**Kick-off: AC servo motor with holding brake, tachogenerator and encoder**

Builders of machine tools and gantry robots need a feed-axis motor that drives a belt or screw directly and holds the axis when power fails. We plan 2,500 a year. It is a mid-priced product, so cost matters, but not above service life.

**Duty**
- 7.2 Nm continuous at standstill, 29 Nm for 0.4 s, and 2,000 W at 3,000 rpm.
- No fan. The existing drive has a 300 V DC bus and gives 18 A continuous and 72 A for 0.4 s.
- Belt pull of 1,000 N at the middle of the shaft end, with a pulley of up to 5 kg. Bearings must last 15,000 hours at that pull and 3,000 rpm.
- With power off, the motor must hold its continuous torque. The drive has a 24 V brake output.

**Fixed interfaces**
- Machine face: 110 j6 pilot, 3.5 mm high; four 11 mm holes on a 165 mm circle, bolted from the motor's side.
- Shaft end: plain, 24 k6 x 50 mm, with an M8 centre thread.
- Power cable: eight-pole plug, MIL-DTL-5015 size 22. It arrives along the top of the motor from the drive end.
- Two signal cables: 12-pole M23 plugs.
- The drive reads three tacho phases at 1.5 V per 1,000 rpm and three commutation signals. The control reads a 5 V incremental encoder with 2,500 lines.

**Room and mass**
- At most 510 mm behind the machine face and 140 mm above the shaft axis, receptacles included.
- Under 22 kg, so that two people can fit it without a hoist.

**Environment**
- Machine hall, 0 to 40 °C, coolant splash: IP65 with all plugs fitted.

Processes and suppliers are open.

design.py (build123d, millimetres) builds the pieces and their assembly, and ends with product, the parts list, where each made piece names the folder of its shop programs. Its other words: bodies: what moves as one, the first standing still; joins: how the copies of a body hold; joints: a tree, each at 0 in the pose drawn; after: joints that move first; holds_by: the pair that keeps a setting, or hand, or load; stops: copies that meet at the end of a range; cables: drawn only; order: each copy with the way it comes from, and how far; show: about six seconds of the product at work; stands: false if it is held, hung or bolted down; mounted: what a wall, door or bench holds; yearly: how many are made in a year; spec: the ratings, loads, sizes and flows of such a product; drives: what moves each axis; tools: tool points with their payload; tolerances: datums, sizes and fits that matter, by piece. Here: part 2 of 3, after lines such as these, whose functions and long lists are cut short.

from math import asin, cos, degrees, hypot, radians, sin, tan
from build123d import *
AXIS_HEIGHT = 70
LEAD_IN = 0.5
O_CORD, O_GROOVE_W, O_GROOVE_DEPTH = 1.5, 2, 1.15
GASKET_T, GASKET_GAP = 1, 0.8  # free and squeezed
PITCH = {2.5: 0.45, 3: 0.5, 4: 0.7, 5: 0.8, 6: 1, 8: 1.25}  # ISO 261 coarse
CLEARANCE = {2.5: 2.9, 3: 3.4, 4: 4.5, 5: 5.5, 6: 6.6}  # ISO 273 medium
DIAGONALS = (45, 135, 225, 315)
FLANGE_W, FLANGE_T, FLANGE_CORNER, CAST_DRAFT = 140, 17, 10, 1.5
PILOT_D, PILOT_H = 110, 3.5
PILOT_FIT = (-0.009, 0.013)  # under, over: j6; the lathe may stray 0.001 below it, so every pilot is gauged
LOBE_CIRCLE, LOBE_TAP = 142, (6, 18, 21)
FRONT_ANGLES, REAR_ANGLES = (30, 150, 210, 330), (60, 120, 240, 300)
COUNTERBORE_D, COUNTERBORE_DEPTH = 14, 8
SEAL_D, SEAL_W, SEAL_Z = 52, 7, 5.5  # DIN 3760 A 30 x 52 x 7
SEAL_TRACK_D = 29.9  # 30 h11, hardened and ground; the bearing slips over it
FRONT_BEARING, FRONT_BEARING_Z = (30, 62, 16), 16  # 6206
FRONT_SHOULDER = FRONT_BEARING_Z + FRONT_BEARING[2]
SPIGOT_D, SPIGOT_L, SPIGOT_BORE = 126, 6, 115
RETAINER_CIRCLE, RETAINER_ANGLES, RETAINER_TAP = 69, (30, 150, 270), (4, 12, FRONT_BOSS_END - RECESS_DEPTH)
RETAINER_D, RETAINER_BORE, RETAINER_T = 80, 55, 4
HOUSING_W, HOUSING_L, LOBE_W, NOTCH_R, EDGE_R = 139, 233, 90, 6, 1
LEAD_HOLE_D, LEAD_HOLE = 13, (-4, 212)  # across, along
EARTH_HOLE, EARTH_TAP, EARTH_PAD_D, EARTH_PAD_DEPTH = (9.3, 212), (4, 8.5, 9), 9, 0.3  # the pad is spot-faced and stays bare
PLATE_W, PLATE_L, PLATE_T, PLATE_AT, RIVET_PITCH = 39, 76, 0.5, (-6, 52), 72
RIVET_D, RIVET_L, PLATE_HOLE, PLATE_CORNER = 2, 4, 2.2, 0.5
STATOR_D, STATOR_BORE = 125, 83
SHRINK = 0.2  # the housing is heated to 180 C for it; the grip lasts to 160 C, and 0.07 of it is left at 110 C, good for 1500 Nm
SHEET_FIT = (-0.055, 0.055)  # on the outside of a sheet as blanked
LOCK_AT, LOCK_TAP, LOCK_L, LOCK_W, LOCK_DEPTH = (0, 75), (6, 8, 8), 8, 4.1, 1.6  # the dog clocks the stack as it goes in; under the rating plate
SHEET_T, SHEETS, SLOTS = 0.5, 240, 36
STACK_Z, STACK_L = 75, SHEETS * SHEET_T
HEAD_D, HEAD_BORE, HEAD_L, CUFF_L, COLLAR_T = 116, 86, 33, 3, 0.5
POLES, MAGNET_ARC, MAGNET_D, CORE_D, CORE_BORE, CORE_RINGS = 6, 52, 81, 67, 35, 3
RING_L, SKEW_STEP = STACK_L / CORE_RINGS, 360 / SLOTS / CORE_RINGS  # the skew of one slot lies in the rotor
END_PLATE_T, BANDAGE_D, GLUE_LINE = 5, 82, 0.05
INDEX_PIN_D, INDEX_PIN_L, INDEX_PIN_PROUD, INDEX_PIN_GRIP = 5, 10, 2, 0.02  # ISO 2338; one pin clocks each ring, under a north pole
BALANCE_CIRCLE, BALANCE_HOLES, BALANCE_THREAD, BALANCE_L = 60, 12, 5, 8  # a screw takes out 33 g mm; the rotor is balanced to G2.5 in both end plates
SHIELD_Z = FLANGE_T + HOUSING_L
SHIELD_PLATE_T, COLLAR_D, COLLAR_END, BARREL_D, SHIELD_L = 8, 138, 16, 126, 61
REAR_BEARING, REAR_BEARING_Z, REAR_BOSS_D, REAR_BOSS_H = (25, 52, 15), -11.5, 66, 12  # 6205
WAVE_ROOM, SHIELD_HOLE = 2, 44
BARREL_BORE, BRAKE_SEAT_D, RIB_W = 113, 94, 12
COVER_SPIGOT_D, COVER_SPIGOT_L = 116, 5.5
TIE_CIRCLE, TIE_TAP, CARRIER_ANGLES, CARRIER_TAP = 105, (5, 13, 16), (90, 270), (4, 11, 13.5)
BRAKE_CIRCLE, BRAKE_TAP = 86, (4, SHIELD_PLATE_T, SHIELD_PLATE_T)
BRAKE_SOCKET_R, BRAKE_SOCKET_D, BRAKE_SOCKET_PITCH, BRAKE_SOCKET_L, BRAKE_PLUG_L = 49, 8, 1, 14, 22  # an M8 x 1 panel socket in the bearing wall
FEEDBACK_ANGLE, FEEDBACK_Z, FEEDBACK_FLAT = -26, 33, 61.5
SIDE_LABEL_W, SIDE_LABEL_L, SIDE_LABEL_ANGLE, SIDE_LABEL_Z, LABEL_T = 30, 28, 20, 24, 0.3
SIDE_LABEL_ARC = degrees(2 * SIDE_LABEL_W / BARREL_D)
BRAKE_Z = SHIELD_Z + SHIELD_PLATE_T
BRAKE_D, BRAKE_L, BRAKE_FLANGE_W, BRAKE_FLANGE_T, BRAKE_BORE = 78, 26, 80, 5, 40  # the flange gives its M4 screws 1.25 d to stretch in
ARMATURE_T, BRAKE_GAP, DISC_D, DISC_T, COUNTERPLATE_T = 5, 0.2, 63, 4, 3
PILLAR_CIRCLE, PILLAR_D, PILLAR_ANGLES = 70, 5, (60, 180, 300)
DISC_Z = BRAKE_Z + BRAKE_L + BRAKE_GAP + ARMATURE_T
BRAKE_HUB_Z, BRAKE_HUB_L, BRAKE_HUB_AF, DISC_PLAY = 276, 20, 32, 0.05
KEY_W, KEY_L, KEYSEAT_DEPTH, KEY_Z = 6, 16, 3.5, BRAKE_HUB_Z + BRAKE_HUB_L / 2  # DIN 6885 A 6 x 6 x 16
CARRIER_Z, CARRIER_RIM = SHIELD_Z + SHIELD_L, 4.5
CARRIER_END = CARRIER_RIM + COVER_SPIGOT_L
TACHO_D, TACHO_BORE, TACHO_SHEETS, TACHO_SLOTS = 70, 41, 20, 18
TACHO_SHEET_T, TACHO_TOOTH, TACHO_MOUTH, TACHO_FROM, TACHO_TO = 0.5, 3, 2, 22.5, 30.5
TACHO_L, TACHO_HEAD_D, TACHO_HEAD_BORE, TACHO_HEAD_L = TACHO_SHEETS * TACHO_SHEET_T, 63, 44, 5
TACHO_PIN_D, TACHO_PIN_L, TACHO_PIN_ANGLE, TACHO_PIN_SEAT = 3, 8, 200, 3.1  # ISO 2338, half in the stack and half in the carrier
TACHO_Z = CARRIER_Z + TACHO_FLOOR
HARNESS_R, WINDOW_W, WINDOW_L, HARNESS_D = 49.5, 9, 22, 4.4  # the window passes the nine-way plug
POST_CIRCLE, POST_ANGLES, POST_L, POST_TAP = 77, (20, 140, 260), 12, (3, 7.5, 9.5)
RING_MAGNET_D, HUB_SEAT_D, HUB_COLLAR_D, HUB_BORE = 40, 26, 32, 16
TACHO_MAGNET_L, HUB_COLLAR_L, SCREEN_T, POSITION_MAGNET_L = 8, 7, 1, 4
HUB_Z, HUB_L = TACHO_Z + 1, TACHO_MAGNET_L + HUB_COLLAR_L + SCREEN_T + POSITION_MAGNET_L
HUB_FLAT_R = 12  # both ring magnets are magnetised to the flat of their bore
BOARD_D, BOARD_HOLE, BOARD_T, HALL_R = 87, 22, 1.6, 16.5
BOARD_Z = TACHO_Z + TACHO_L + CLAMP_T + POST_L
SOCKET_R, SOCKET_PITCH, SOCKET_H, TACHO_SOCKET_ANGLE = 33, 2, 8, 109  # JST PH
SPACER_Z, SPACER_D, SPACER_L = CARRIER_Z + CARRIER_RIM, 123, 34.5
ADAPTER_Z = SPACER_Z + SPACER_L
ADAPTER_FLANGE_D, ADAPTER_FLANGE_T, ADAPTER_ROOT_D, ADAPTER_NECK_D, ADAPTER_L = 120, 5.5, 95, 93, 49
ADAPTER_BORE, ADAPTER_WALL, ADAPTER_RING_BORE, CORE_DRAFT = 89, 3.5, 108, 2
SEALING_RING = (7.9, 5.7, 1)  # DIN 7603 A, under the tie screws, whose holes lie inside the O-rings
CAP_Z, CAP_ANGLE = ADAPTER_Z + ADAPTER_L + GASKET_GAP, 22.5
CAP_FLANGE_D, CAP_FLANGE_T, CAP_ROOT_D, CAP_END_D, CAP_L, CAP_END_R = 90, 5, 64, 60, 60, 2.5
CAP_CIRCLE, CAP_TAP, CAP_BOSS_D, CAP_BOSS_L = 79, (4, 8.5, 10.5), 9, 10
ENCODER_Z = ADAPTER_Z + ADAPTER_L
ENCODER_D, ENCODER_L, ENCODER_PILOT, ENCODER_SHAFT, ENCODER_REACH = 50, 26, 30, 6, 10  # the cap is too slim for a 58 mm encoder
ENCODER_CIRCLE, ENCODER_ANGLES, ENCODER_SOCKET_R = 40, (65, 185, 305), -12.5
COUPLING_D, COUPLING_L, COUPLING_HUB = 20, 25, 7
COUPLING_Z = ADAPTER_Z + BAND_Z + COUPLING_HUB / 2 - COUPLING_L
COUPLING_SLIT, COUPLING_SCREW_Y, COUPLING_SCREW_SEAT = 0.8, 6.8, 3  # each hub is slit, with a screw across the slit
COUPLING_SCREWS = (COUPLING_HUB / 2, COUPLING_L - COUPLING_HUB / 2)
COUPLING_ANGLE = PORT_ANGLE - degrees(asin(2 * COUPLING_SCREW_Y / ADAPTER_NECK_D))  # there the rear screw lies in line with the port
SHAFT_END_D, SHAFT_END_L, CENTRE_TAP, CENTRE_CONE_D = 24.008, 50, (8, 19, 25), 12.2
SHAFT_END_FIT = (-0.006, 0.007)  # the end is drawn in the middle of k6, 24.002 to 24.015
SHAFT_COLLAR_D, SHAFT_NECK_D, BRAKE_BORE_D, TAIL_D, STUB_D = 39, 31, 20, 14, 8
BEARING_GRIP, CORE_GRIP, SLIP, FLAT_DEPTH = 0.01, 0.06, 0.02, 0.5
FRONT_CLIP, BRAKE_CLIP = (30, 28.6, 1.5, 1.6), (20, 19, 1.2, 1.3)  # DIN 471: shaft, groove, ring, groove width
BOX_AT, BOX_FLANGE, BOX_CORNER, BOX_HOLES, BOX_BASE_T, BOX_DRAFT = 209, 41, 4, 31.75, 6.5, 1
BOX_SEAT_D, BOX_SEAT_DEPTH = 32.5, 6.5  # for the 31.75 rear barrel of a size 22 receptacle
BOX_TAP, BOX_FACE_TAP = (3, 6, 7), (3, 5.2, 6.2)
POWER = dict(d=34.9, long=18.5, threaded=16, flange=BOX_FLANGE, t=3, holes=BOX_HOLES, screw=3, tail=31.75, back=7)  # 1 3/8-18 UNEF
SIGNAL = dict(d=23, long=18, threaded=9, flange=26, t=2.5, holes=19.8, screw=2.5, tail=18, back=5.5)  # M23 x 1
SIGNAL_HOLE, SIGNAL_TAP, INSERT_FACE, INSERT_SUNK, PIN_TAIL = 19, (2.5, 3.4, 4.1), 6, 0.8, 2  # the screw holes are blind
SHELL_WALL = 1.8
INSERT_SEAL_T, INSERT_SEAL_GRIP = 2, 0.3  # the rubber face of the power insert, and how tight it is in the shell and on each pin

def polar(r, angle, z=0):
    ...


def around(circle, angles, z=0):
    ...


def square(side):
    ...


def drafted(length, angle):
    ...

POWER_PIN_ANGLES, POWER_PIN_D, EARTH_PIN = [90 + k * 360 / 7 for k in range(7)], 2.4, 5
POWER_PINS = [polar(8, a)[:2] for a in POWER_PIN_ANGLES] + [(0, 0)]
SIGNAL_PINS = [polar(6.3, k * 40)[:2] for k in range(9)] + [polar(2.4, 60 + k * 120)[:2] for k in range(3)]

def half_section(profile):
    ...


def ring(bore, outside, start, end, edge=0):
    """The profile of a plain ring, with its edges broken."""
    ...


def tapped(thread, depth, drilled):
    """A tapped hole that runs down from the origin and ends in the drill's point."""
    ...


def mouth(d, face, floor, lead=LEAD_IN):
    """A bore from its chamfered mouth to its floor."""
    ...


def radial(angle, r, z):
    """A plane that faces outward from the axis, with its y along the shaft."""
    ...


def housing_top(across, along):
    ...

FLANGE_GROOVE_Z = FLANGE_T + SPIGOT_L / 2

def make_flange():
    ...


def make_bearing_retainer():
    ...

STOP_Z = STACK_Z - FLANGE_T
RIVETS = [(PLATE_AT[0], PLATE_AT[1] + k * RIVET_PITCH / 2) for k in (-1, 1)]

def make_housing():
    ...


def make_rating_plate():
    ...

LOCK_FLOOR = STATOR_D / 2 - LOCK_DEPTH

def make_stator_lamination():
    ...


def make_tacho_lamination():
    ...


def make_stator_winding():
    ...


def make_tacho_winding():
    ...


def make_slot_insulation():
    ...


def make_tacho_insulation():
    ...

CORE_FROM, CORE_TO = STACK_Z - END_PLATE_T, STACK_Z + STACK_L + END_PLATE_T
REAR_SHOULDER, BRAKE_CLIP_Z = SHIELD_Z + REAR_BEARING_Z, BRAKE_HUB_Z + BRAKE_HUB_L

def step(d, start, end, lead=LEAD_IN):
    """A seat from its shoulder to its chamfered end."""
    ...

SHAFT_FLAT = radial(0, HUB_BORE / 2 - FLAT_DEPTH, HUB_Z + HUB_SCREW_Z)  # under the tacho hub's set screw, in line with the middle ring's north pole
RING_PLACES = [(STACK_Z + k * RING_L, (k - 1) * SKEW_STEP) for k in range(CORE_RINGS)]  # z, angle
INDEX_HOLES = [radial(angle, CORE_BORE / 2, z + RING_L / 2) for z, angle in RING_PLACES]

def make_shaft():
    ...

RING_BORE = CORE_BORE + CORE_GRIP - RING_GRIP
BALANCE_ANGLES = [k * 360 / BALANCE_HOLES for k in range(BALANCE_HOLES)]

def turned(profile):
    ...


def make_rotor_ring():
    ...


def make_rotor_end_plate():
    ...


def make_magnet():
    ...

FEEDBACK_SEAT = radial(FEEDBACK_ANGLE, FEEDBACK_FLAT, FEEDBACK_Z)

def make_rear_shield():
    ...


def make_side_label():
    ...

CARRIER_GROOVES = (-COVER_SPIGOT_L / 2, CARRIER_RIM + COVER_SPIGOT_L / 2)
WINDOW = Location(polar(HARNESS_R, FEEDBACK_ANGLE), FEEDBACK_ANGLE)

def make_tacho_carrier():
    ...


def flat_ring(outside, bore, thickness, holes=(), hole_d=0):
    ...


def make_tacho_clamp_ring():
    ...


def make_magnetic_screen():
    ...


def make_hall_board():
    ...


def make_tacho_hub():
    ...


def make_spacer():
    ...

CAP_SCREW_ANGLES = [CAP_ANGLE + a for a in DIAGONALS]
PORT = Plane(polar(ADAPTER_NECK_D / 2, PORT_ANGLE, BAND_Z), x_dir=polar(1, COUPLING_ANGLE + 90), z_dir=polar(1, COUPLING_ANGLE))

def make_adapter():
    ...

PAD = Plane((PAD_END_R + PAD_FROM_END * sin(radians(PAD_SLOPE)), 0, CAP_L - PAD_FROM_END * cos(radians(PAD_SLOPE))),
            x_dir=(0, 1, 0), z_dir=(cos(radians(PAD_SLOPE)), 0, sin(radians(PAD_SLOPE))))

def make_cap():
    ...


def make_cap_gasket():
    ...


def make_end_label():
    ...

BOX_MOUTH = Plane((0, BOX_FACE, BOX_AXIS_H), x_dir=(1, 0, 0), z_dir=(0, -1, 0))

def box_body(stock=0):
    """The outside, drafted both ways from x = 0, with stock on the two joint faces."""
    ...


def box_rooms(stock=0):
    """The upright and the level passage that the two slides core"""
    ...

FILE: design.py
def make_power_box():
    with BuildPart() as part:
        add(box_body())
        for room in box_rooms():
            add(room, mode=Mode.SUBTRACT)
        with Locations(square(BOX_HOLES)):
            Hole(CLEARANCE[3] / 2, BOX_BASE_T)
        with Locations(BOX_MOUTH):
            Hole(BOX_SEAT_D / 2, BOX_SEAT_DEPTH)
            with Locations(square(BOX_HOLES)):
                add(tapped(*BOX_FACE_TAP), mode=Mode.SUBTRACT)
    return part.part


# ---- Bought parts
SOCKET_HEADS = {2.5: (4.5, 2), 3: (5.5, 2.5), 4: (7, 3), 5: (8.5, 4), 6: (10, 5)}  # ISO 4762: head, key
DOG_D, DOG_L = 4, 1.75


def make_cap_screw(d, length):
    head, key = SOCKET_HEADS[d]
    with BuildPart() as part:
        revolve(half_section([(0, -length), (0.8 * d, -length), (d, 0.1 * d - length), (d, 0), (head, 0), (head, 0.9 * d), (head - 0.2 * d, d), (0, d)]), Axis.Z)
        with BuildSketch(Plane.XY.offset(d)):
            RegularPolygon(key / 2, 6, major_radius=False)
        extrude(amount=-0.55 * d, mode=Mode.SUBTRACT)
    return part.part


def make_set_screw(d, length):
    with BuildPart() as part:
        revolve(half_section([(0, -length), (0.76 * d, -length), (d, 0.12 * d - length), (d, 0), (0, 0)]), Axis.Z)
        with BuildSketch():
            RegularPolygon(d / 4, 6, major_radius=False)
        extrude(amount=-0.39 * length, mode=Mode.SUBTRACT)
    return part.part


def make_lock_screw():
    """ISO 4028, with the short dog point."""
    with BuildPart() as part:
        add(make_set_screw(LOCK_TAP[0], LOCK_L - DOG_L))
        revolve(half_section([(0, DOG_L - LOCK_L), *step(DOG_D, DOG_L - LOCK_L, -LOCK_L, 0.3), (0, -LOCK_L)]), Axis.Z)
    return part.part


def make_rivet():
    return turned([(0, -RIVET_L), (RIVET_D - 0.5, -RIVET_L), (RIVET_D + 0.04, 0.5 - RIVET_L), (RIVET_D + 0.04, 0), (3.6, 0), (3.6, 1.3, 1.1), (0, 1.3)])


def make_o_ring(seat):
    """As stretched into its groove, by 0.6%."""
    with BuildPart() as part:
        Torus(seat / 2 - O_GROOVE_DEPTH + O_CORD / 2, O_CORD / 2)
    return part.part


def make_bearing_rings(bore, outside, width):
    """The inner ring with its raceway, and the outer ring with the seals and the row of balls that runs in it."""
    between = bore + 0.32 * (outside - bore)
    raceway = [(between, 0.25 * width), (between - 3, 0.4 * width), (between - 3, 0.6 * width), (between, 0.75 * width)]
    inner = [(bore, 0.6), (bore + 1.2, 0), (between, 0), *raceway, (between, width), (bore + 1.2, width), (bore, width - 0.6)]
    land = outside - 0.26 * (outside - bore)
    outer = [(between + 0.1, 0.5), (land, 0.5), (land, 0), (outside - 1.2, 0), (outside, 0.6), (outside, width - 0.6), (outside - 1.2, width),
             (land, width), (land, width - 0.5), (between + 0.1, width - 0.5), *[(d + 0.1, z) for d, z in raceway[::-1]]]
    return turned(inner), turned(outer)


def make_shaft_seal():
    lip = SEAL_TRACK_D - 0.3
    return turned([(SEAL_D + 0.1, 0.5), (SEAL_D + 0.1, SEAL_W - 0.5), (SEAL_D - 1, SEAL_W), (lip + 4, SEAL_W), (lip + 2, SEAL_W - 2), (lip, 2), (lip + 2, 0.8),
                   (lip + 6, 0.8, 0.6), (lip + 7, SEAL_W - 2.5), (SEAL_D - 5, SEAL_W - 2.5), (SEAL_D - 3.5, 0), (SEAL_D - 1, 0)])


def make_circlip(shaft, groove, thickness, _):
    with BuildPart() as part:
        with BuildSketch():
            with Locations((-0.6, 0)):
                Circle(groove / 2 + 0.1 * shaft)
            with Locations([(groove / 2 + 2.2, side * 3) for side in (1, -1)]):
                Circle(2.3)
                Circle(1, mode=Mode.SUBTRACT)
            Circle(groove / 2, mode=Mode.SUBTRACT)
            with Locations((groove / 2, 0)):
                Rectangle(12, 1.6, mode=Mode.SUBTRACT)
        extrude(amount=thickness)
    return part.part


def make_wave_spring():
    """A wave washer, 3.5 high when free, that presses 0.2 into each of its seats"""
    thickness, bore, outside = 0.5, 42, 51
    rise = WAVE_ROOM + 0.4 - thickness
    with BuildPart() as part:
        with BuildSketch(Plane.XZ):
            with BuildLine():
                crests = [(x, rise * (0.5 + 0.5 * cos(radians(x * 15))) - 0.2) for x in range(-27, 28, 3)]
                Spline(crests)
                Spline([(x, z + thickness) for x, z in crests])
                for x, z in (crests[0], crests[-1]):
                    Line((x, z), (x, z + thickness))
            make_face()
        extrude(amount=outside, both=True)
        revolve(half_section(ring(bore, outside, -1, WAVE_ROOM + 1)), Axis.Z, mode=Mode.INTERSECT)
    return part.part


def make_key():
    with BuildPart() as part:
        with BuildSketch():
            SlotOverall(KEY_L, KEY_W, rotation=90)
        extrude(amount=KEY_W)
    return part.part


def make_dowel(d, length):
    return turned([(0, 0), (0.8 * d, 0), (d, 0.1 * d), (d, length - 0.1 * d), (0.8 * d, length), (0, length)])


def make_ring_magnet(length):
    with BuildPart() as part:
        with BuildSketch():
            Circle(RING_MAGNET_D / 2)
            Circle(HUB_SEAT_D / 2, mode=Mode.SUBTRACT)
            with Locations((HUB_FLAT_R + GLUE_LINE + 1, 0)):
                Rectangle(2, HUB_SEAT_D / 2)
        extrude(amount=length)
    return part.part


def make_brake_magnet():
    """The body with its coil and springs, and the counterplate on three pillars."""
    with BuildPart() as part:
        with BuildSketch():
            Circle((BRAKE_SEAT_D - 0.1) / 2)
            Rectangle(BRAKE_FLANGE_W, BRAKE_FLANGE_W, mode=Mode.INTERSECT)
            with Locations(around(BRAKE_CIRCLE, DIAGONALS)):
                Circle(CLEARANCE[4] / 2, mode=Mode.SUBTRACT)
        extrude(amount=BRAKE_FLANGE_T)
        chamfer(part.faces().sort_by(Axis.Z)[0].outer_wire().edges(), 0.3)
        counterplate = DISC_Z + DISC_T - BRAKE_Z
        for start, end in ((BRAKE_FLANGE_T, BRAKE_L), (counterplate, counterplate + COUNTERPLATE_T)):
            revolve(half_section(ring(BRAKE_BORE, BRAKE_D, start, end)), Axis.Z)
        with BuildSketch(Plane.XY.offset(BRAKE_L)):
            with Locations(around(PILLAR_CIRCLE, PILLAR_ANGLES)):
                Circle(PILLAR_D / 2)
        extrude(amount=counterplate - BRAKE_L)
        revolve(half_section([(0, 0), (BRAKE_BORE + 4, 0), (BRAKE_BORE, 2), (BRAKE_BORE, BRAKE_L), (0, BRAKE_L)]), Axis.Z, mode=Mode.SUBTRACT)
    return part.part


def make_brake_armature():
    return flat_ring(BRAKE_D, BRAKE_BORE, ARMATURE_T, around(PILLAR_CIRCLE, PILLAR_ANGLES), PILLAR_D + 0.1)


def make_brake_disc():
    with BuildPart() as part:
        with BuildSketch():
            Circle(DISC_D / 2)
            RegularPolygon((BRAKE_HUB_AF + DISC_PLAY) / 2, 6, major_radius=False, mode=Mode.SUBTRACT)
        extrude(amount=DISC_T)
    return part.part


def make_brake_hub():
    with BuildPart() as part:
        with BuildSketch():
            RegularPolygon(BRAKE_HUB_AF / 2, 6, major_radius=False)
            Circle(BRAKE_BORE_D / 2, mode=Mode.SUBTRACT)
            with Locations((BRAKE_BORE_D / 2, 0)):
                Rectangle(5.6, KEY_W + 0.03, mode=Mode.SUBTRACT)
        extrude(amount=BRAKE_HUB_L)
        chamfer(part.faces().sort_by(Axis.Z)[-1].outer_wire().edges(), 1)
        revolve(half_section([(0, 0), *mouth(BRAKE_BORE_D, 0, 1), (0, 1)]), Axis.Z, mode=Mode.SUBTRACT)
    return part.part


SOCKET_COLLAR_T, PLUG_NOSE_D, PLUG_NOSE_L = 3, 5.5, 5


def plug_nose(play=0):
    """Round, with a flat as its key."""
    with BuildSketch() as sketch:
        Circle((PLUG_NOSE_D + play) / 2)
        with Locations((PLUG_NOSE_D / 2 + play / 2, 0)):
            Rectangle(1.2, PLUG_NOSE_D, mode=Mode.SUBTRACT)
    return sketch.sketch


def make_brake_socket():
    with BuildPart() as part:
        with BuildSketch():
            RegularPolygon(5, 6, major_radius=False)
        extrude(amount=-SOCKET_COLLAR_T)
        revolve(half_section([(0, 0), *step(BRAKE_SOCKET_D, 0, BRAKE_SOCKET_L), (0, BRAKE_SOCKET_L)]), Axis.Z)
        with BuildSketch(Plane.XY.offset(BRAKE_SOCKET_L)):
            add(plug_nose(0.04))
        extrude(amount=-PLUG_NOSE_L - 0.5, mode=Mode.SUBTRACT)
    return part.part


def make_brake_plug():
    with BuildPart() as part:
        revolve(half_section([(0, 0), (9, 0), (9, BRAKE_PLUG_L - 8), (5, BRAKE_PLUG_L), (0, BRAKE_PLUG_L)]), Axis.Z)
        extrude(plug_nose(), PLUG_NOSE_L, dir=(0, 0, -1))
    return part.part


def make_board_post():
    with BuildPart() as part:
        with BuildSketch():
            RegularPolygon(2.75, 6, major_radius=False)
        extrude(amount=POST_L)
        Cylinder(1.5, 7, align=(Align.CENTER, Align.CENTER, Align.MAX))
        with Locations((0, 0, POST_L)):
            add(tapped(3, 6, 7), mode=Mode.SUBTRACT)
    return part.part


def make_board_socket(ways):
    """A keyed header with its plug in it; the ways lie along y."""
    with BuildPart() as part:
        with BuildSketch():
            Rectangle(4.5, (ways - 1) * SOCKET_PITCH + 3.9)
        extrude(amount=6)
        with BuildSketch():
            Rectangle(3.4, (ways - 1) * SOCKET_PITCH + 2.6)
        extrude(amount=SOCKET_H)
    return part.part


def make_coupling():
    with BuildPart() as part:
        folds = [COUPLING_HUB + k * (COUPLING_L - 2 * COUPLING_HUB) / 10 for k in range(11)]
        bellows = [(COUPLING_D - (5 if k % 2 == 0 else 0.5), z) for k, z in enumerate(folds)]
        revolve(half_section([*mouth(STUB_D, 0, COUPLING_HUB)[::-1], (COUPLING_D, 0), (COUPLING_D, COUPLING_HUB), *bellows, (COUPLING_D, folds[-1]), (COUPLING_D, COUPLING_L),
                              *mouth(ENCODER_SHAFT, COUPLING_L, folds[-1]), (13.5, folds[-1]), (13.5, COUPLING_HUB)]), Axis.Z)
        with Locations([(0, COUPLING_D / 2, z) for z in COUPLING_SCREWS]):
            Box(COUPLING_SLIT, COUPLING_D, COUPLING_HUB, mode=Mode.SUBTRACT)
        for z in COUPLING_SCREWS:
            with Locations(coupling_screw(z)):
                add(turned([(0, 8), (5, 8), (5, 0), (CLEARANCE[2.5], 0), (CLEARANCE[2.5], -COUPLING_SCREW_SEAT), (0, -COUPLING_SCREW_SEAT)]), mode=Mode.SUBTRACT)
                add(tapped(2.5, 12, 12), mode=Mode.SUBTRACT)
    return part.part


def coupling_screw(z):
    return Plane((COUPLING_SCREW_SEAT, COUPLING_SCREW_Y, z), x_dir=(0, 1, 0), z_dir=(1, 0, 0)).location


def make_encoder():
    """With the keyed plug of its leads in the socket on its back."""
    with BuildPart() as part:
        revolve(half_section([(ENCODER_SHAFT + 0.1, -2.5), (ENCODER_PILOT - SLIP, -2.5), (ENCODER_PILOT - SLIP, 0), (ENCODER_D - 1, 0), (ENCODER_D, 0.5), (ENCODER_D, ENCODER_L, 2),
                              (0, ENCODER_L), (0, 18), (14.1, 18), (14.1, 3), (ENCODER_SHAFT + 0.1, 3)]), Axis.Z)
        with Locations([Location(p, (180, 0, 0)) for p in around(ENCODER_CIRCLE, ENCODER_ANGLES)]):
            add(tapped(3, 6, 7), mode=Mode.SUBTRACT)
        with Locations(Location(polar(ENCODER_SOCKET_R, CAP_ANGLE, ENCODER_L), CAP_ANGLE)):
            add(make_board_socket(8))
    return part.part


def make_encoder_shaft():
    d = ENCODER_SHAFT - SLIP
    return turned([(0, -ENCODER_REACH), *step(d, 3.05, -ENCODER_REACH)[::-1], (14, 3.05), (14, 17.95), (0, 17.95)])


def make_receptacle(d, long, threaded, flange, t, holes, screw, tail, back):
    """The shell; its flange stands on z = 0."""
    with BuildPart() as part:
        with BuildSketch():
            RectangleRounded(flange, flange, flange / 10)
            with Locations(square(holes)):
                Circle(CLEARANCE[screw] / 2, mode=Mode.SUBTRACT)
        extrude(amount=t)
        root, start = d - 1.4, t + long - threaded
        revolve(half_section([(0, -back), (tail, -back), (tail, t), (root, t), (root, start - 0.7), (d, start), (d, t + long - 0.7), (root, t + long), (0, t + long)]), Axis.Z)
        revolve(half_section([(0, -back), (tail - 2, -back), (tail - 2, t), (d - 2 * SHELL_WALL, t), (d - 2 * SHELL_WALL, t + long), (0, t + long)]), Axis.Z, mode=Mode.SUBTRACT)
        with BuildSketch(Plane.XY.offset(INSERT_FACE + 0.5)):
            with Locations((0, 2.1 - d / 2)):
                Rectangle(1.5, 2)
        extrude(amount=t + long - INSERT_FACE - 1.5)
    return part.part


def make_insert(size, pins, pin_d, face=INSERT_FACE):
    with BuildPart() as part:
        revolve(half_section([(0, INSERT_SUNK - size["back"]), (size["tail"] - 2, INSERT_SUNK - size["back"]), (size["tail"] - 2, size["t"]), (size["d"] - 2 * SHELL_WALL, size["t"]),
                              (size["d"] - 2 * SHELL_WALL, face), (0, face)]), Axis.Z)
        with Locations(pins):
            Hole(pin_d / 2)
    return part.part


def make_insert_seal():
    """The interfacial seal, bonded to the insert: it closes round each pin and against the shell, and the plug's face presses on it."""
    with BuildPart() as part:
        with BuildSketch():
            Circle((POWER["d"] - 2 * SHELL_WALL + INSERT_SEAL_GRIP) / 2)
            with Locations(POWER_PINS):
                Circle((POWER_PIN_D - INSERT_SEAL_GRIP) / 2, mode=Mode.SUBTRACT)
        extrude(amount=INSERT_SEAL_T)
    return part.part


def make_pin(size, d):
    tip = size["t"] + size["long"] - 5
    return turned([(0, -size["back"] - PIN_TAIL), (d, -size["back"] - PIN_TAIL), (d, tip - d / 2), (d / 2, tip), (0, tip)])


def make_earth_link():
    """The strap behind the insert that bonds the earth pin to the shell."""
    pin_r, shell_r = hypot(*POWER_PINS[EARTH_PIN]), POWER["tail"] / 2 - 1
    with BuildPart() as part:
        with BuildSketch(Plane.XY.offset(-POWER["back"])):
            with Locations((shell_r, 0)):
                SlotOverall(2 * (shell_r - pin_r + 2), 4)
            Circle(shell_r, mode=Mode.INTERSECT)
            with Locations((pin_r, 0)):
                Circle(POWER_PIN_D / 2, mode=Mode.SUBTRACT)
        extrude(amount=INSERT_SUNK)
    return part.part


def make_flange_gasket(size, bore):
    with BuildPart() as part:
        with BuildSketch():
            RectangleRounded(size["flange"], size["flange"], size["flange"] / 10)
            Circle(bore / 2, mode=Mode.SUBTRACT)
            with Locations(square(size["holes"])):
                Circle(CLEARANCE[size["screw"]] / 2, mode=Mode.SUBTRACT)
        extrude(amount=GASKET_T)
    return part.part


def make_bush(hole, length):
    bore = hole - 1.6
    return turned([(bore, 1), (hole + 2, 1), (hole + 2, 0), *step(hole + 0.05, 0, -length, 0.3), (bore, -length)])


def make_harness_bush():
    """Split, so that it closes round the leads once their plug has passed; it grips them."""
    with BuildPart() as part:
        for grow, height in ((2, 1), (0.05, -CARRIER_END - COVER_SPIGOT_L)):
            with BuildSketch():
                SlotOverall(WINDOW_L + grow, WINDOW_W + grow, rotation=90)
            extrude(amount=height)
        chamfer(part.faces().sort_by(Axis.Z)[0].edges(), LEAD_IN)
        Hole(HARNESS_D / 2)
        Box(WINDOW_W, 0.2, 40, align=(Align.MIN, Align.CENTER, Align.CENTER), mode=Mode.SUBTRACT)
    return part.part


LUG_T, LUG_REACH, LUG_H = 0.8, 6.3, 9
LOCK_WASHER, BOX_WASHER = (8, 4.3, 0.5), (6, 3.2, 0.4)  # DIN 6798 A


def make_earth_lug():
    with BuildPart() as part:
        with BuildSketch():
            Circle(4)
            with Locations((LUG_REACH / 2, 0)):
                Rectangle(LUG_REACH, 4)
            Circle(2.15, mode=Mode.SUBTRACT)
        extrude(amount=LUG_T)
        with BuildSketch():
            with Locations((LUG_REACH, 0)):
                Circle(2.1)
        extrude(amount=LUG_H)
    return part.part


def make_thermal_switch():
    with BuildPart() as part:
        with BuildSketch():
            RectangleRounded(7, 14, 2)
        extrude(amount=4)
    return part.part


# ---- Places
MOTOR = Plane((0, 0, AXIS_HEIGHT), x_dir=(0, 0, 1), z_dir=(0, 1, 0)).location
FLIP = Rotation(180, 0, 0)


def at(z, angle=0, r=0):
    """A place z behind the flange's face, r from the axis, turned from the top by angle."""
    return MOTOR * Location(polar(r, angle, z), angle)


def up(height):
    return Location((0, 0, height))


def on_housing(across, along):
    return at(FLANGE_T) * housing_top(across, along)


BOX = Location((0, FLANGE_T + BOX_AT, AXIS_HEIGHT + HOUSING_W / 2 + GASKET_GAP))
POWER_PLACE = BOX * BOX_MOUTH.location * up(GASKET_GAP)
FEEDBACK_PLACE = at(SHIELD_Z) * FEEDBACK_SEAT.location * up(GASKET_GAP)
ENCODER_PLACE = at(CAP_Z, CAP_ANGLE) * PAD.location * up(GASKET_GAP)
SIGNAL_PLACES = (FEEDBACK_PLACE, ENCODER_PLACE)
UNDER = up(-(GASKET_GAP + GASKET_T) / 2)
EARTH_PAD = on_housing(*EARTH_HOLE) * up(-EARTH_PAD_DEPTH)
LUG_PLACE = EARTH_PAD * up(LOCK_WASHER[2]) * Rotation(0, 0, 105)
BOX_SEATS = [BOX * Location((*p, BOX_BASE_T - drafted(BOX_HOLES / 2 - 2.75, BOX_DRAFT))) for p in square(BOX_HOLES)]
BRAKE_WAY = at(SHIELD_Z, 0, BRAKE_SOCKET_R)
HARNESS_WAY = at(CARRIER_Z + CARRIER_END) * WINDOW
COUPLING_PLACE = at(COUPLING_Z, COUPLING_ANGLE)
MAGNET_PLACES = [at(z, angle + pole * 360 / POLES - MAGNET_ARC / 2) for z, angle in RING_PLACES for pole in range(POLES)]
BALANCE_PLACES = [*(at(STACK_Z - BALANCE_L, a, BALANCE_CIRCLE / 2) * FLIP for a in BALANCE_ANGLES[0::6]),
                  *(at(STACK_Z + STACK_L + BALANCE_L, a, BALANCE_CIRCLE / 2) for a in BALANCE_ANGLES[3::6])]  # as the balancing machine asks; they seat on the core
SWITCH_PLACE = at(STACK_Z + STACK_L + HEAD_L, -30, (HEAD_D + HEAD_BORE) / 4)
FEEDBACK_SOCKET, TACHO_SOCKET = (at(BOARD_Z + BOARD_T, a, SOCKET_R) for a in (FEEDBACK_ANGLE, TACHO_SOCKET_ANGLE))
ENCODER_PLUG = at(ENCODER_Z + ENCODER_L, CAP_ANGLE, ENCODER_SOCKET_R)

if __name__ == "__main__":
    stator_sheet, tacho_sheet = make_stator_lamination(), make_tacho_lamination()
    rotor_ring, end_plate, magnet = make_rotor_ring(), make_rotor_end_plate(), make_magnet()
    front_inner, front_outer = make_bearing_rings(*FRONT_BEARING)
    rear_inner, rear_outer = make_bearing_rings(*REAR_BEARING)
    big_o_ring, small_o_ring = make_o_ring(SPIGOT_D), make_o_ring(COVER_SPIGOT_D)
    signal_shell, signal_insert, signal_pin = make_receptacle(**SIGNAL), make_insert(SIGNAL, SIGNAL_PINS, 1), make_pin(SIGNAL, 1)
    power_pin, power_gasket, signal_gasket = make_pin(POWER, POWER_PIN_D), make_flange_gasket(POWER, 33), make_flange_gasket(SIGNAL, SIGNAL_HOLE)
    m6x25, m5x60, m4x25, m4x12 = (make_cap_screw(*size) for size in ((6, 25), (5, 60), (4, 25), (4, 12)))
    m3x12, m3x8, m3x6, m25x8, m25x6 = (make_cap_screw(*size) for size in ((3, 12), (3, 8), (3, 6), (2.5, 8), (2.5, 6)))
    washer, rivet, post, sealing_ring = flat_ring(12, 6.4, 1.6), make_rivet(), make_board_post(), flat_ring(*SEALING_RING)
    index_pin, balance_screw = make_dowel(INDEX_PIN_D, INDEX_PIN_L), make_set_screw(BALANCE_THREAD, BALANCE_L)
    earth_washer, box_washer = flat_ring(*LOCK_WASHER), flat_ring(*BOX_WASHER)
    assembly = Compound(children=[
        at(FLANGE_T) * make_housing(),  # Housing-1
        at(0) * make_flange(),  # Flange-1
        at(FRONT_SHOULDER) * make_bearing_retainer(),  # Bearing retainer-1
        at(SHIELD_Z) * make_rear_shield(),  # Rear shield-1

        at(CARRIER_Z) * make_tacho_carrier(),  # Tacho carrier-1
        at(SPACER_Z) * make_spacer(),  # Spacer-1
        at(ADAPTER_Z) * make_adapter(),  # Adapter-1
        at(CAP_Z, CAP_ANGLE) * make_cap(),  # Cap-1
        BOX * make_power_box(),  # Power box-1
        on_housing(*PLATE_AT) * make_rating_plate(),  # Rating plate-1
        at(SHIELD_Z + SIDE_LABEL_Z, SIDE_LABEL_ANGLE - SIDE_LABEL_ARC / 2) * make_side_label(),  # Side label-1
        at(CAP_Z + CAP_L, CAP_ANGLE) * make_end_label(),  # End label-1
        *[at(STACK_Z + k * SHEET_T) * stator_sheet for k in range(SHEETS)],  # Stator lamination
        on_housing(*LOCK_AT) * up(LOCK_FLOOR + LOCK_L - HOUSING_W / 2) * make_lock_screw(),  # Stator lock screw-1
        at(STACK_Z) * make_slot_insulation(),  # Slot insulation-1
        at(STACK_Z) * make_stator_winding(),  # Stator winding-1
        SWITCH_PLACE * make_thermal_switch(),  # Thermal switch-1
        MOTOR * make_shaft(),  # Shaft-1
        *[MOTOR * hole.location * up(INDEX_PIN_PROUD - INDEX_PIN_L) * index_pin for hole in INDEX_HOLES],  # Index pin
        *[at(z, angle) * rotor_ring for z, angle in RING_PLACES],  # Rotor ring
        *[at(z) * end_plate for z in (CORE_FROM, CORE_TO - END_PLATE_T)],  # Rotor end plate
        *[place * magnet for place in MAGNET_PLACES],  # Magnet
        *[place * balance_screw for place in BALANCE_PLACES],  # Balance screw
        at(CORE_FROM) * turned(ring(MAGNET_D, BANDAGE_D, LEAD_IN, CORE_TO - CORE_FROM - LEAD_IN)),  # Bandage-1
        at(FRONT_BEARING_Z) * front_inner,  # Front bearing inner ring-1
        at(FRONT_BEARING_Z) * front_outer,  # Front bearing outer ring-1
        at(REAR_SHOULDER) * rear_inner,  # Rear bearing inner ring-1
        at(REAR_SHOULDER) * rear_outer,  # Rear bearing outer ring-1
        at(REAR_SHOULDER + REAR_BEARING[2]) * make_wave_spring(),  # Wave spring-1
        at(FRONT_BEARING_Z - FRONT_CLIP[2]) * make_circlip(*FRONT_CLIP),  # Front circlip-1
        at(BRAKE_CLIP_Z) * make_circlip(*BRAKE_CLIP),  # Brake circlip-1
        at(SEAL_Z) * make_shaft_seal(),  # Shaft seal-1
        at(BRAKE_Z) * make_brake_magnet(),  # Brake magnet-1
        at(DISC_Z - ARMATURE_T) * make_brake_armature(),  # Brake armature-1
        at(DISC_Z) * make_brake_disc(),  # Brake disc-1
        at(BRAKE_HUB_Z) * make_brake_hub(),  # Brake hub-1
        BRAKE_WAY * make_brake_socket(),  # Brake socket-1
        BRAKE_WAY * up(BRAKE_SOCKET_L) * make_brake_plug(),  # Brake plug-1
        MOTOR * radial(0, BRAKE_BORE_D / 2 - KEYSEAT_DEPTH, KEY_Z).location * make_key(),  # Key-1
        *[at(TACHO_Z + k * TACHO_SHEET_T, TACHO_PIN_ANGLE) * tacho_sheet for k in range(TACHO_SHEETS)],  # Tacho lamination
        at(TACHO_Z, TACHO_PIN_ANGLE) * make_tacho_insulation(),  # Tacho insulation-1
        at(TACHO_Z, TACHO_PIN_ANGLE) * make_tacho_winding(),  # Tacho winding-1
        at(TACHO_Z, TACHO_PIN_ANGLE, TACHO_D / 2) * make_dowel(TACHO_PIN_D, TACHO_PIN_L),  # Tacho pin-1
        at(TACHO_Z + TACHO_L) * make_tacho_clamp_ring(),  # Tacho clamp ring-1
        at(HUB_Z) * make_tacho_hub(),  # Tacho hub-1
        at(HUB_Z) * make_ring_magnet(TACHO_MAGNET_L),  # Tacho magnet-1
        at(HUB_Z + TACHO_MAGNET_L + HUB_COLLAR_L) * make_magnetic_screen(),  # Magnetic screen-1
        at(HUB_Z + HUB_L - POSITION_MAGNET_L) * make_ring_magnet(POSITION_MAGNET_L),  # Position magnet-1
        MOTOR * SHAFT_FLAT.location * up(8) * make_set_screw(4, 8),  # Hub set screw-1
        *[at(BOARD_Z - POST_L, a, POST_CIRCLE / 2) * post for a in POST_ANGLES],  # Board post
        at(BOARD_Z) * make_hall_board(),  # Hall board-1
        FEEDBACK_SOCKET * make_board_socket(9),  # Feedback socket-1
        TACHO_SOCKET * make_board_socket(4),  # Tacho socket-1
        COUPLING_PLACE * make_coupling(),  # Coupling-1
        *[COUPLING_PLACE * coupling_screw(z) * m25x8 for z in COUPLING_SCREWS],  # Coupling screw
        at(ENCODER_Z) * make_encoder(),  # Encoder-1
        at(ENCODER_Z) * make_encoder_shaft(),  # Encoder shaft-1
        at(ADAPTER_Z) * PORT.location * up(-1.5) * make_set_screw(5, 5),  # Port plug-1
        *[at(z) * big_o_ring for z in (FLANGE_GROOVE_Z, SHIELD_Z - SPIGOT_L / 2)],  # Housing O-ring
        *[at(z) * small_o_ring for z in (*(CARRIER_Z + z for z in CARRIER_GROOVES), ADAPTER_Z - COVER_SPIGOT_L / 2)],  # Cover O-ring
        at(CAP_Z, CAP_ANGLE) * UNDER * make_cap_gasket(),  # Cap gasket-1
        *[place * UNDER * power_gasket for place in (BOX, POWER_PLACE)],  # Power gasket
        *[place * UNDER * signal_gasket for place in SIGNAL_PLACES],  # Signal gasket
        POWER_PLACE * make_receptacle(**POWER),  # Power receptacle-1
        POWER_PLACE * make_insert(POWER, POWER_PINS, POWER_PIN_D, INSERT_FACE - INSERT_SEAL_T),  # Power insert-1
        POWER_PLACE * up(INSERT_FACE - INSERT_SEAL_T) * make_insert_seal(),  # Power insert seal-1
        *[POWER_PLACE * Location(p) * power_pin for p in POWER_PINS],  # Power pin
        POWER_PLACE * Rotation(0, 0, POWER_PIN_ANGLES[EARTH_PIN]) * make_earth_link(),  # Earth link-1
        *[place * signal_shell for place in SIGNAL_PLACES],  # Signal receptacle
        *[place * signal_insert for place in SIGNAL_PLACES],  # Signal insert
        *[place * Location(p) * signal_pin for place in SIGNAL_PLACES for p in SIGNAL_PINS],  # Signal pin
        on_housing(*LEAD_HOLE) * make_bush(LEAD_HOLE_D, 8),  # Lead bush-1
        HARNESS_WAY * make_harness_bush(),  # Harness bush-1
        LUG_PLACE * make_earth_lug(),  # Earth lug-1
        *[place * earth_washer for place in (EARTH_PAD, LUG_PLACE * up(LUG_T))],  # Earth washer
        LUG_PLACE * up(LUG_T + LOCK_WASHER[2]) * make_cap_screw(4, 8),  # Earth screw-1
        *[on_housing(*p) * up(PLATE_T) * rivet for p in RIVETS],  # Rivet
        *[at(COUNTERBORE_DEPTH, a, LOBE_CIRCLE / 2) * FLIP * m6x25 for a in FRONT_ANGLES],  # Flange screw
        *[at(SHIELD_Z + SHIELD_PLATE_T, a, LOBE_CIRCLE / 2) * washer for a in REAR_ANGLES],  # Shield washer
        *[at(SHIELD_Z + SHIELD_PLATE_T + 1.6, a, LOBE_CIRCLE / 2) * m6x25 for a in REAR_ANGLES],  # Shield screw
        *[at(FRONT_SHOULDER + RETAINER_T, a, RETAINER_CIRCLE / 2) * m4x12 for a in RETAINER_ANGLES],  # Retainer screw
        *[at(BRAKE_Z + BRAKE_FLANGE_T, a, BRAKE_CIRCLE / 2) * m4x12 for a in DIAGONALS],  # Brake screw
        *[at(CARRIER_Z + CARRIER_END, a, TIE_CIRCLE / 2) * m4x25 for a in CARRIER_ANGLES],  # Carrier screw
        *[at(BOARD_Z + BOARD_T, a, POST_CIRCLE / 2) * m3x6 for a in POST_ANGLES],  # Board screw
        *[at(ADAPTER_Z + ADAPTER_FLANGE_T, a, TIE_CIRCLE / 2) * sealing_ring for a in DIAGONALS],  # Tie washer
        *[at(ADAPTER_Z + ADAPTER_FLANGE_T + SEALING_RING[2], a, TIE_CIRCLE / 2) * m5x60 for a in DIAGONALS],  # Tie screw
        *[at(ENCODER_Z - ADAPTER_WALL, a, ENCODER_CIRCLE / 2) * FLIP * m3x8 for a in ENCODER_ANGLES],  # Encoder screw
        *[at(CAP_Z + CAP_FLANGE_T, a, CAP_CIRCLE / 2) * m4x12 for a in CAP_SCREW_ANGLES],  # Cap screw
        *[seat * box_washer for seat in BOX_SEATS],  # Box washer
        *[seat * up(BOX_WASHER[2]) * m3x12 for seat in BOX_SEATS],  # Box screw
        *[POWER_PLACE * Location((*p, POWER["t"])) * m3x8 for p in square(BOX_HOLES)],  # Power receptacle screw
        *[place * Location((*p, SIGNAL["t"])) * m25x6 for place in SIGNAL_PLACES for p in square(SIGNAL["holes"])],  # Signal receptacle screw
    ])


def made(folder, material, finish):
    return {"folder": folder, "material": material, "finish": finish}


def bought(name, finish=None, material=None, grams=None, **more):
    return {k: v for k, v in {"bought": name, "finish": finish, "material": material, "grams": grams, **more}.items() if v is not None}


def fitted(d, z, size):
    """The band of the round face of that diameter at z."""
    return {"features": [{"at": [0, d / 2, z], "size": size}]}


def thread(male, d, start, end):
    return {"male": male, "d": d, "pitch": PITCH[d], "from": list(start), "to": list(end)}


def copies(name, count, first=1):
    return [f"{name}-{k}" for k in range(first, first + count)]


def point(place, x=0, y=0, z=0):
    return [round(v, 2) for v in (place * Location((x, y, z))).position]


def way(place, x=0, y=0, z=0):
    return [round(v, 4) for v in (place * Location((x, y, z))).position - place.position]


def put(names, direction=None, travel=None, **more):
    return {"put": [names] if isinstance(names, str) else names, **({"from": direction, "travel": travel} if direction else {}), **more}


def wire(d, colour, *stations):
    """A lead through stations (place, point, heading), each in the axes of its place."""
    return {"d": d, "finish": colour + " plastic", "through": [["frame", point(place, *p), way(place, *h)] for place, p, h in stations]}


FRONT, REAR, TOP = [0, -1, 0], [0, 1, 0], [0, 0, 1]
BLACK, SCREW = "black paint", "blackened steel"
REAR_BEARING_TYPE = "deep-groove ball bearing 6205-2RS 25 x 52 x 15"
BRAKE = "spring-applied holding brake 24 V 20 W 10 Nm, with floating disc and hexagon hub"
BRAKE_CONNECTOR = "connector M8, screw-in panel socket and keyed snap-in plug, 60 V 4 A"
ENCODER = "optical incremental encoder 50 mm, 5 V 0.5 W, 2500 lines, A B index and inverses"
POWER_RECEPTACLE = "box receptacle connector MIL-DTL-5015 size 22, 8 crimp pins, 500 V 23 A, earth pin bonded to the shell"
SIGNAL_RECEPTACLE = "flange receptacle connector M23, 12 pins, 60 V 7 A"
STATOR_STACK, TACHO_STACK = copies("Stator lamination", SHEETS), copies("Tacho lamination", TACHO_SHEETS)
MAGNETS = copies("Magnet", POLES * CORE_RINGS)
COLOURS = ("red", "blue", "white", "yellow", "green", "brown", "grey", "violet", "orange")

DOWN, OUT, AHEAD = (0, 0, -1), (0, 0, 1), (0, -1, 0)
BUSH = on_housing(*LEAD_HOLE)
POWER_TAIL, SIGNAL_TAIL = -POWER["back"] - PIN_TAIL, -SIGNAL["back"] - PIN_TAIL
HEAD_DEPTH = (HOUSING_W - HEAD_D) / 2
BOX_LANES = (-1, -5.6, -7.8, -3.4, 2.8, 7.7, 5.3, 0.5)  # where each pin's lead lies across the box


def from_power_pin(pin):
    """Over a crest and down the back of the box: the bow lets the receptacle be held 25 mm out of the mouth while the pins are crimped and snapped in."""
    return (POWER_PLACE, (*POWER_PINS[pin], POWER_TAIL), DOWN), (BOX, (BOX_LANES[pin], 1.5, 42.5), (0, 1, 0)), (BOX, (BOX_LANES[pin], 11.5, 32), DOWN)


def through_bush(pin, across, along):
    return *from_power_pin(pin), (BUSH, (across, along, 3), DOWN), (BUSH, (across, along, -7), DOWN)


def encoder_loop(k):
    """Two bows behind the encoder: the cap lifts 80 mm, which leaves 45 mm to reach the plug."""
    side, level = (k % 4 - 1.5) * 1.1, 45 + k // 4 * 1.1
    return [(at(CAP_Z, CAP_ANGLE), (x - side * v, y + side * u, level), (u, v, 0))
            for x, y, u, v in ((-15, -13, 0, -1), (-6, -21, 1, 0), (2, -13, 0, 1), (-7, 12, 0, 1), (1, 20, 1, 0), (9, 12, 0, -1))]


PHASE_LEADS = [wire(2.8, colour, *through_bush(pin, *p), (BUSH, (*p, -HEAD_DEPTH - 1.5), DOWN))
               for colour, pin, p in (("black", 2, (-2.9, -2.4)), ("red", 3, (0, -3.6)), ("blue", 4, (2.9, -2.4)))]
EARTH_LEAD = wire(2.8, "green", *from_power_pin(EARTH_PIN), (LUG_PLACE, (LUG_REACH, 0, LUG_H), DOWN))
BRAKE_LEADS = [wire(1.4, colour, *through_bush(pin, across, 3.2), (BRAKE_WAY, (0, side, -SOCKET_COLLAR_T), OUT))
               for colour, pin, across, side in (("brown", 7, 0.8, -1), ("violet", 6, 2.5, 1))]
COIL_LEADS = [wire(1.4, colour, (BRAKE_WAY, (side, 0, BRAKE_SOCKET_L + BRAKE_PLUG_L), OUT), (BRAKE_WAY, (side - 0.5, 7, BRAKE_SOCKET_L + BRAKE_PLUG_L + 7), (0, 1, 0)),
                   (BRAKE_WAY, (side - 1.5, 14, BRAKE_SOCKET_L + BRAKE_PLUG_L), DOWN), (at(BRAKE_Z + BRAKE_L / 2 - side, 17), (BRAKE_D / 2, 0, 0), (-1, 0, 0)))
              for colour, side in (("brown", -0.8), ("violet", 0.8))]
SWITCH_LEADS = [wire(1.2, "white", *through_bush(pin, across, 2.2), (SWITCH_PLACE, (side, 7, 2.5), AHEAD)) for pin, across, side in ((1, -3.2, 1.5), (0, -1.4, -1.5))]
FEEDBACK_LEADS = [wire(1, COLOURS[k], (FEEDBACK_SOCKET, (0, (k - 4) * SOCKET_PITCH, SOCKET_H), OUT), (FEEDBACK_SOCKET, (6, (k - 4) * 1.5, SOCKET_H + 5), (1, 0, 0)),
                       *[(HARNESS_WAY, ((k % 3 - 1) * 1.1, (k // 3 - 1) * 1.1, z), DOWN) for z in (BOARD_Z + 3 - CARRIER_Z - CARRIER_END, 1, -CARRIER_END - COVER_SPIGOT_L - 1)],
                       (FEEDBACK_PLACE, (u, v + 6, SIGNAL_TAIL - 6), AHEAD), (FEEDBACK_PLACE, (u, v, SIGNAL_TAIL), OUT))  # the bow over the board's edge lets the board turn
                  for k, (u, v) in enumerate(sorted(SIGNAL_PINS[:9]))]
TACHO_LEADS = [wire(0.9, COLOURS[k], *[(TACHO_SOCKET, (u, (k - 1.5) * SOCKET_PITCH, w), heading) for u, w, heading in (
    (-5, TACHO_Z + TACHO_L + TACHO_HEAD_L - BOARD_Z - BOARD_T, OUT), (0, -6, (1, 0, 0)), (9, -6, (1, 0, 0)), (15, 1, OUT), (5.5, SOCKET_H + 5, (-1, 0, 0)), (0, SOCKET_H, DOWN))])
    for k in range(4)]
ENCODER_LEADS = [wire(1, COLOURS[k], (ENCODER_PLUG, (0, (k - 3.5) * SOCKET_PITCH, SOCKET_H), OUT), *encoder_loop(k), (ENCODER_PLACE, (u, v, SIGNAL_TAIL), OUT))
                 for k, (u, v) in enumerate(sorted(SIGNAL_PINS[:8]))]

product = {
    "name": "AC servo motor MAC 090B with brake, tachogenerator and encoder",
    "yearly": 2500,
    "stands": False,  # it is bolted to the machine by its flange
    "mounted": ["Flange-1"],
    "pieces": {
        "Housing": made("housing", "aluminium 6063-T6", BLACK),
        "Flange": made("flange", "aluminium A356", "aluminium"),
        "Bearing retainer": made("bearing_retainer", "mild steel S235", "zinc steel"),
        "Rear shield": made("rear_shield", "aluminium A356", BLACK),
        "Tacho carrier": made("tacho_carrier", "aluminium A356", BLACK),
        "Spacer": made("spacer", "aluminium 6061-T6", BLACK),
        "Adapter": made("adapter", "aluminium A380", BLACK),
        "Cap": made("cap", "aluminium A380", BLACK),
        "Power box": made("power_box", "aluminium A380", BLACK),
        "Rating plate": made("rating_plate", "aluminium 5052-H32", "aluminium"),
        "Side label": made("side_label", "aluminium 1050-H14", BLACK),
        "End label": made("end_label", "aluminium 1050-H14", "aluminium"),
        "Stator lamination": made("stator_lamination", "electrical steel M400-50A", "steel"),  # with an insulating coat
        "Tacho lamination": made("tacho_lamination", "electrical steel M400-50A", "steel"),  # with an insulating coat
        "Shaft": made("shaft", "steel C45", "steel"),
        "Rotor ring": made("rotor_ring", "sintered steel", "steel"),
        "Rotor end plate": made("rotor_end_plate", "aluminium 6061-T6", "aluminium"),
        "Tacho hub": made("tacho_hub", "free-cutting steel 11SMnPb30", "blackened steel"),
        "Tacho clamp ring": made("tacho_clamp_ring", "steel DC01", "zinc steel"),
        "Magnetic screen": made("magnetic_screen", "steel DC01", "zinc steel"),
        "Hall board": made("hall_board", "FR4", "green plastic"),
        "Cap gasket": made("cap_gasket", "rubber NBR", "black rubber"),
        "Stator winding": bought("enamelled copper wire 1.0 mm class F, wound as the three-phase motor winding, star, 300 V 18 A", "copper", "copper", 2170),  # 78 turns of three strands a phase
        "Slot insulation": bought("aramid insulating paper 0.25 mm, slot liners and wedges", "#e6dcb4 plastic", "PET", 45, flexible=True),
        "Tacho insulation": bought("aramid insulating paper 0.25 mm, slot liners and wedges", "#e6dcb4 plastic", "PET", 3, flexible=True),
        "Tacho winding": bought("enamelled copper wire 0.5 mm, wound as the three-phase tacho winding, 1.8 V per 1000 rpm", "copper", "copper", 60),  # 144 turns a phase; the board trims it to 1.5 V
        "Thermal switch": bought("bimetal thermal cut-out switch 155 C, 24 V 1 A, normally closed", "white plastic", "PBT-GF30", 2),
        "Magnet": bought("ferrite motor magnet segment 81 x 67 x 40, 52 degrees, high-coercivity grade, Br 0.43 T, HcJ 400 kA/m", "#3a3a3c plastic", "ferrite", 45),  # 72 A put 314 kA/m on its edge; its knee lies at 350 at 0 C
        "Bandage": bought("glass-fibre banding tape with epoxy resin", "#cfc48c plastic", "glass fibre", 31),
        "Tacho magnet": bought("AlNiCo ring magnet 40 x 26 x 8 with a flat in its bore, six poles on its rim", "steel", "AlNiCo", 42),  # 0.02% a kelvin: 60 K cost 1.2% of the signal
        "Position magnet": bought("ferrite ring magnet 40 x 26 x 4 with a flat in its bore, six poles on its face", "#3a3a3c plastic", "ferrite", 14),
        "Front bearing inner ring": bought("deep-groove ball bearing 6206-2RS 30 x 62 x 16", "steel", "bearing steel 100Cr6", 65),
        "Front bearing outer ring": bought("deep-groove ball bearing 6206-2RS 30 x 62 x 16", "steel", "bearing steel 100Cr6", 135),
        "Rear bearing inner ring": bought(REAR_BEARING_TYPE, "steel", "bearing steel 100Cr6", 42),
        "Rear bearing outer ring": bought(REAR_BEARING_TYPE, "steel", "bearing steel 100Cr6", 86),
        "Wave spring": bought("wave spring washer 42 x 51 x 0.5 for a 52 mm bearing", "blackened steel", "spring steel", 2.6, flexible=True),
        "Front circlip": bought("circlip DIN 471 30 x 1.5", SCREW, "spring steel", 3, flexible=True),
        "Brake circlip": bought("circlip DIN 471 20 x 1.2", SCREW, "spring steel", 1.3, flexible=True),
        "Shaft seal": bought("radial shaft seal DIN 3760 A 30 x 52 x 7 NBR", "black rubber", "rubber NBR", 16),
        "Key": bought("parallel key DIN 6885 A 6 x 6 x 16", "steel", "steel C45", 4),
        "Index pin": bought("ISO2338 5x10"),
        "Tacho pin": bought("ISO2338 3x8"),
        "Brake magnet": bought(BRAKE, "zinc steel", "steel", 800),
        "Brake armature": bought(BRAKE, "steel", "steel", 135),
        "Brake disc": bought(BRAKE, "#5a4a3a plastic", "phenolic laminate", 18),
        "Brake hub": bought(BRAKE, "blackened steel", "steel", 85),
        "Brake socket": bought(BRAKE_CONNECTOR, "nickel", "brass", 4, threads=[{**thread(True, BRAKE_SOCKET_D, (0, 0, 0), (0, 0, BRAKE_SOCKET_L)), "pitch": BRAKE_SOCKET_PITCH}]),
        "Brake plug": bought(BRAKE_CONNECTOR, "black plastic", "PBT-GF30 V0", 3),
        "Board post": bought("hexagon spacer M3 x 12, male and female", "brass", "brass C360", 2.5,
                             threads=[thread(True, 3, (0, 0, 0), (0, 0, -7)), thread(False, 3, (0, 0, POST_L), (0, 0, POST_L - 6))]),
        "Feedback socket": bought("connector JST PH 9 ways, header and keyed plug, 100 V 2 A", "white plastic", "PA6", 1),
        "Tacho socket": bought("connector JST PH 4 ways, header and keyed plug, 100 V 2 A", "white plastic", "PA6", 0.5),
        "Coupling": bought("metal bellows coupling 20 x 25 with clamp hubs, bores 8 and 6", "stainless steel", "stainless steel 304", 18,
                           threads=[thread(False, 2.5, (-COUPLING_SLIT / 2, COUPLING_SCREW_Y, z), (-7, COUPLING_SCREW_Y, z)) for z in COUPLING_SCREWS]),
        "Encoder": bought(ENCODER, "aluminium", "aluminium", 120, threads=[thread(False, 3, p, (*p[:2], 6)) for p in around(ENCODER_CIRCLE, ENCODER_ANGLES)]),
        "Encoder shaft": bought(ENCODER, "stainless steel", "stainless steel 303", 20),
        "Power receptacle": bought(POWER_RECEPTACLE, "nickel", "brass", 60),  # its flange is painted with the motor
        "Power insert": bought(POWER_RECEPTACLE, "black plastic", "PBT-GF30 V0", 10),
        "Power insert seal": bought(POWER_RECEPTACLE, "black rubber", "rubber CR", 2),
        "Power pin": bought(POWER_RECEPTACLE, "gold", "brass", 1),
        "Earth link": bought(POWER_RECEPTACLE, "tin", "brass", 0.2),
        "Signal receptacle": bought(SIGNAL_RECEPTACLE, "nickel", "brass", 26),  # its flange is painted with the motor
        "Signal insert": bought(SIGNAL_RECEPTACLE, "#6b5b4e plastic", "PBT-GF30 V0", 3),
        "Signal pin": bought(SIGNAL_RECEPTACLE, "gold", "brass", 0.15),
        "Power gasket": bought("flat gasket for a size 22 receptacle flange, NBR 1 mm", "black rubber", "rubber NBR", 1),
        "Signal gasket": bought("flat gasket for an M23 receptacle flange, NBR 1 mm", "black rubber", "rubber NBR", 0.5),
        "Housing O-ring": bought("ORING 123x1.5", material="rubber NBR"),
        "Cover O-ring": bought("ORING 113x1.5", material="rubber NBR"),
        "Lead bush": bought("cable grommet bush for a 13 mm hole", "black rubber", "rubber NBR", 0.5),
        "Harness bush": bought("split cable grommet bush for a 22 x 9 slot and a 4.5 mm bundle", "black rubber", "rubber NBR", 3.5),
        "Tie washer": bought("sealing washer DIN 7603 A 5.5 x 8 x 1, soft aluminium", "aluminium", "aluminium", 0.1),
        "Earth washer": bought("serrated lock washer DIN 6798 A 4.3", "zinc steel", "spring steel", 0.15),
        "Box washer": bought("serrated lock washer DIN 6798 A 3.2", SCREW, "spring steel", 0.05),
        "Earth screw": bought("ISO4762 M4x8", "zinc steel"),
        "Stator lock screw": bought("set screw with dog point ISO 4028 M6 x 8", SCREW, "steel", 1.1, threads=[thread(True, LOCK_TAP[0], (0, 0, 0), (0, 0, DOG_L - LOCK_L))]),
        "Earth lug": bought("ring terminal M4 for 2.5 mm2, earth", "tin", "copper", 1.2),
        "Rivet": bought("round head grooved drive pin ISO 8746 2 x 4", SCREW, "steel", 0.2),
        "Shield washer": bought("ISO7089 M6", SCREW),
        # The screws of earth lug, box and power receptacle go in dry, as they carry the earth; those of board and coupling, as they are set later.
        # The others take threadlocker, which also seals the through holes of retainer screws, lock screw and port plug.
        **{name: bought(size, SCREW) for name, size in {
            "Flange screw": "ISO4762 M6x25", "Shield screw": "ISO4762 M6x25", "Tie screw": "ISO4762 M5x60", "Carrier screw": "ISO4762 M4x25",
            "Retainer screw": "ISO4762 M4x12", "Cap screw": "ISO4762 M4x12", "Brake screw": "ISO4762 M4x12",
            "Box screw": "ISO4762 M3x12", "Encoder screw": "ISO4762 M3x8", "Power receptacle screw": "ISO4762 M3x8", "Board screw": "ISO4762 M3x6",
            "Signal receptacle screw": "ISO4762 M2.5x6", "Hub set screw": "ISO4026 M4x8", "Coupling screw": "ISO4762 M2.5x8",
            "Balance screw": "ISO4026 M5x8", "Port plug": "ISO4026 M5x5"}.items()},
    },
    "tolerances": {
        "Flange": fitted(PILOT_D, -PILOT_H / 2, PILOT_FIT),
        "Shaft": fitted(SHAFT_END_D, -SHAFT_END_L / 2, SHAFT_END_FIT),
        "Housing": fitted(STATOR_D, STOP_Z + STACK_L / 2, "JS7"),
        "Stator lamination": fitted(STATOR_D + SHRINK, SHEET_T / 2, SHEET_FIT),
        "Rotor ring": fitted(RING_BORE, RING_L / 2, "JS7"),
    },
    "bodies": {
        "frame": ["Housing-1"],
        "rotor": ["Shaft-1", *copies("Index pin", CORE_RINGS), *copies("Rotor ring", CORE_RINGS), *copies("Rotor end plate", 2), *MAGNETS, "Bandage-1", *copies("Balance screw", 4),
                  "Front bearing inner ring-1", "Rear bearing inner ring-1", "Front circlip-1", "Brake circlip-1", "Key-1", "Brake hub-1", "Brake disc-1", "Tacho hub-1", "Tacho magnet-1",
                  "Magnetic screen-1", "Position magnet-1", "Hub set screw-1", "Coupling-1", *copies("Coupling screw", 2), "Encoder shaft-1"],
        "armature": ["Brake armature-1"],
    },
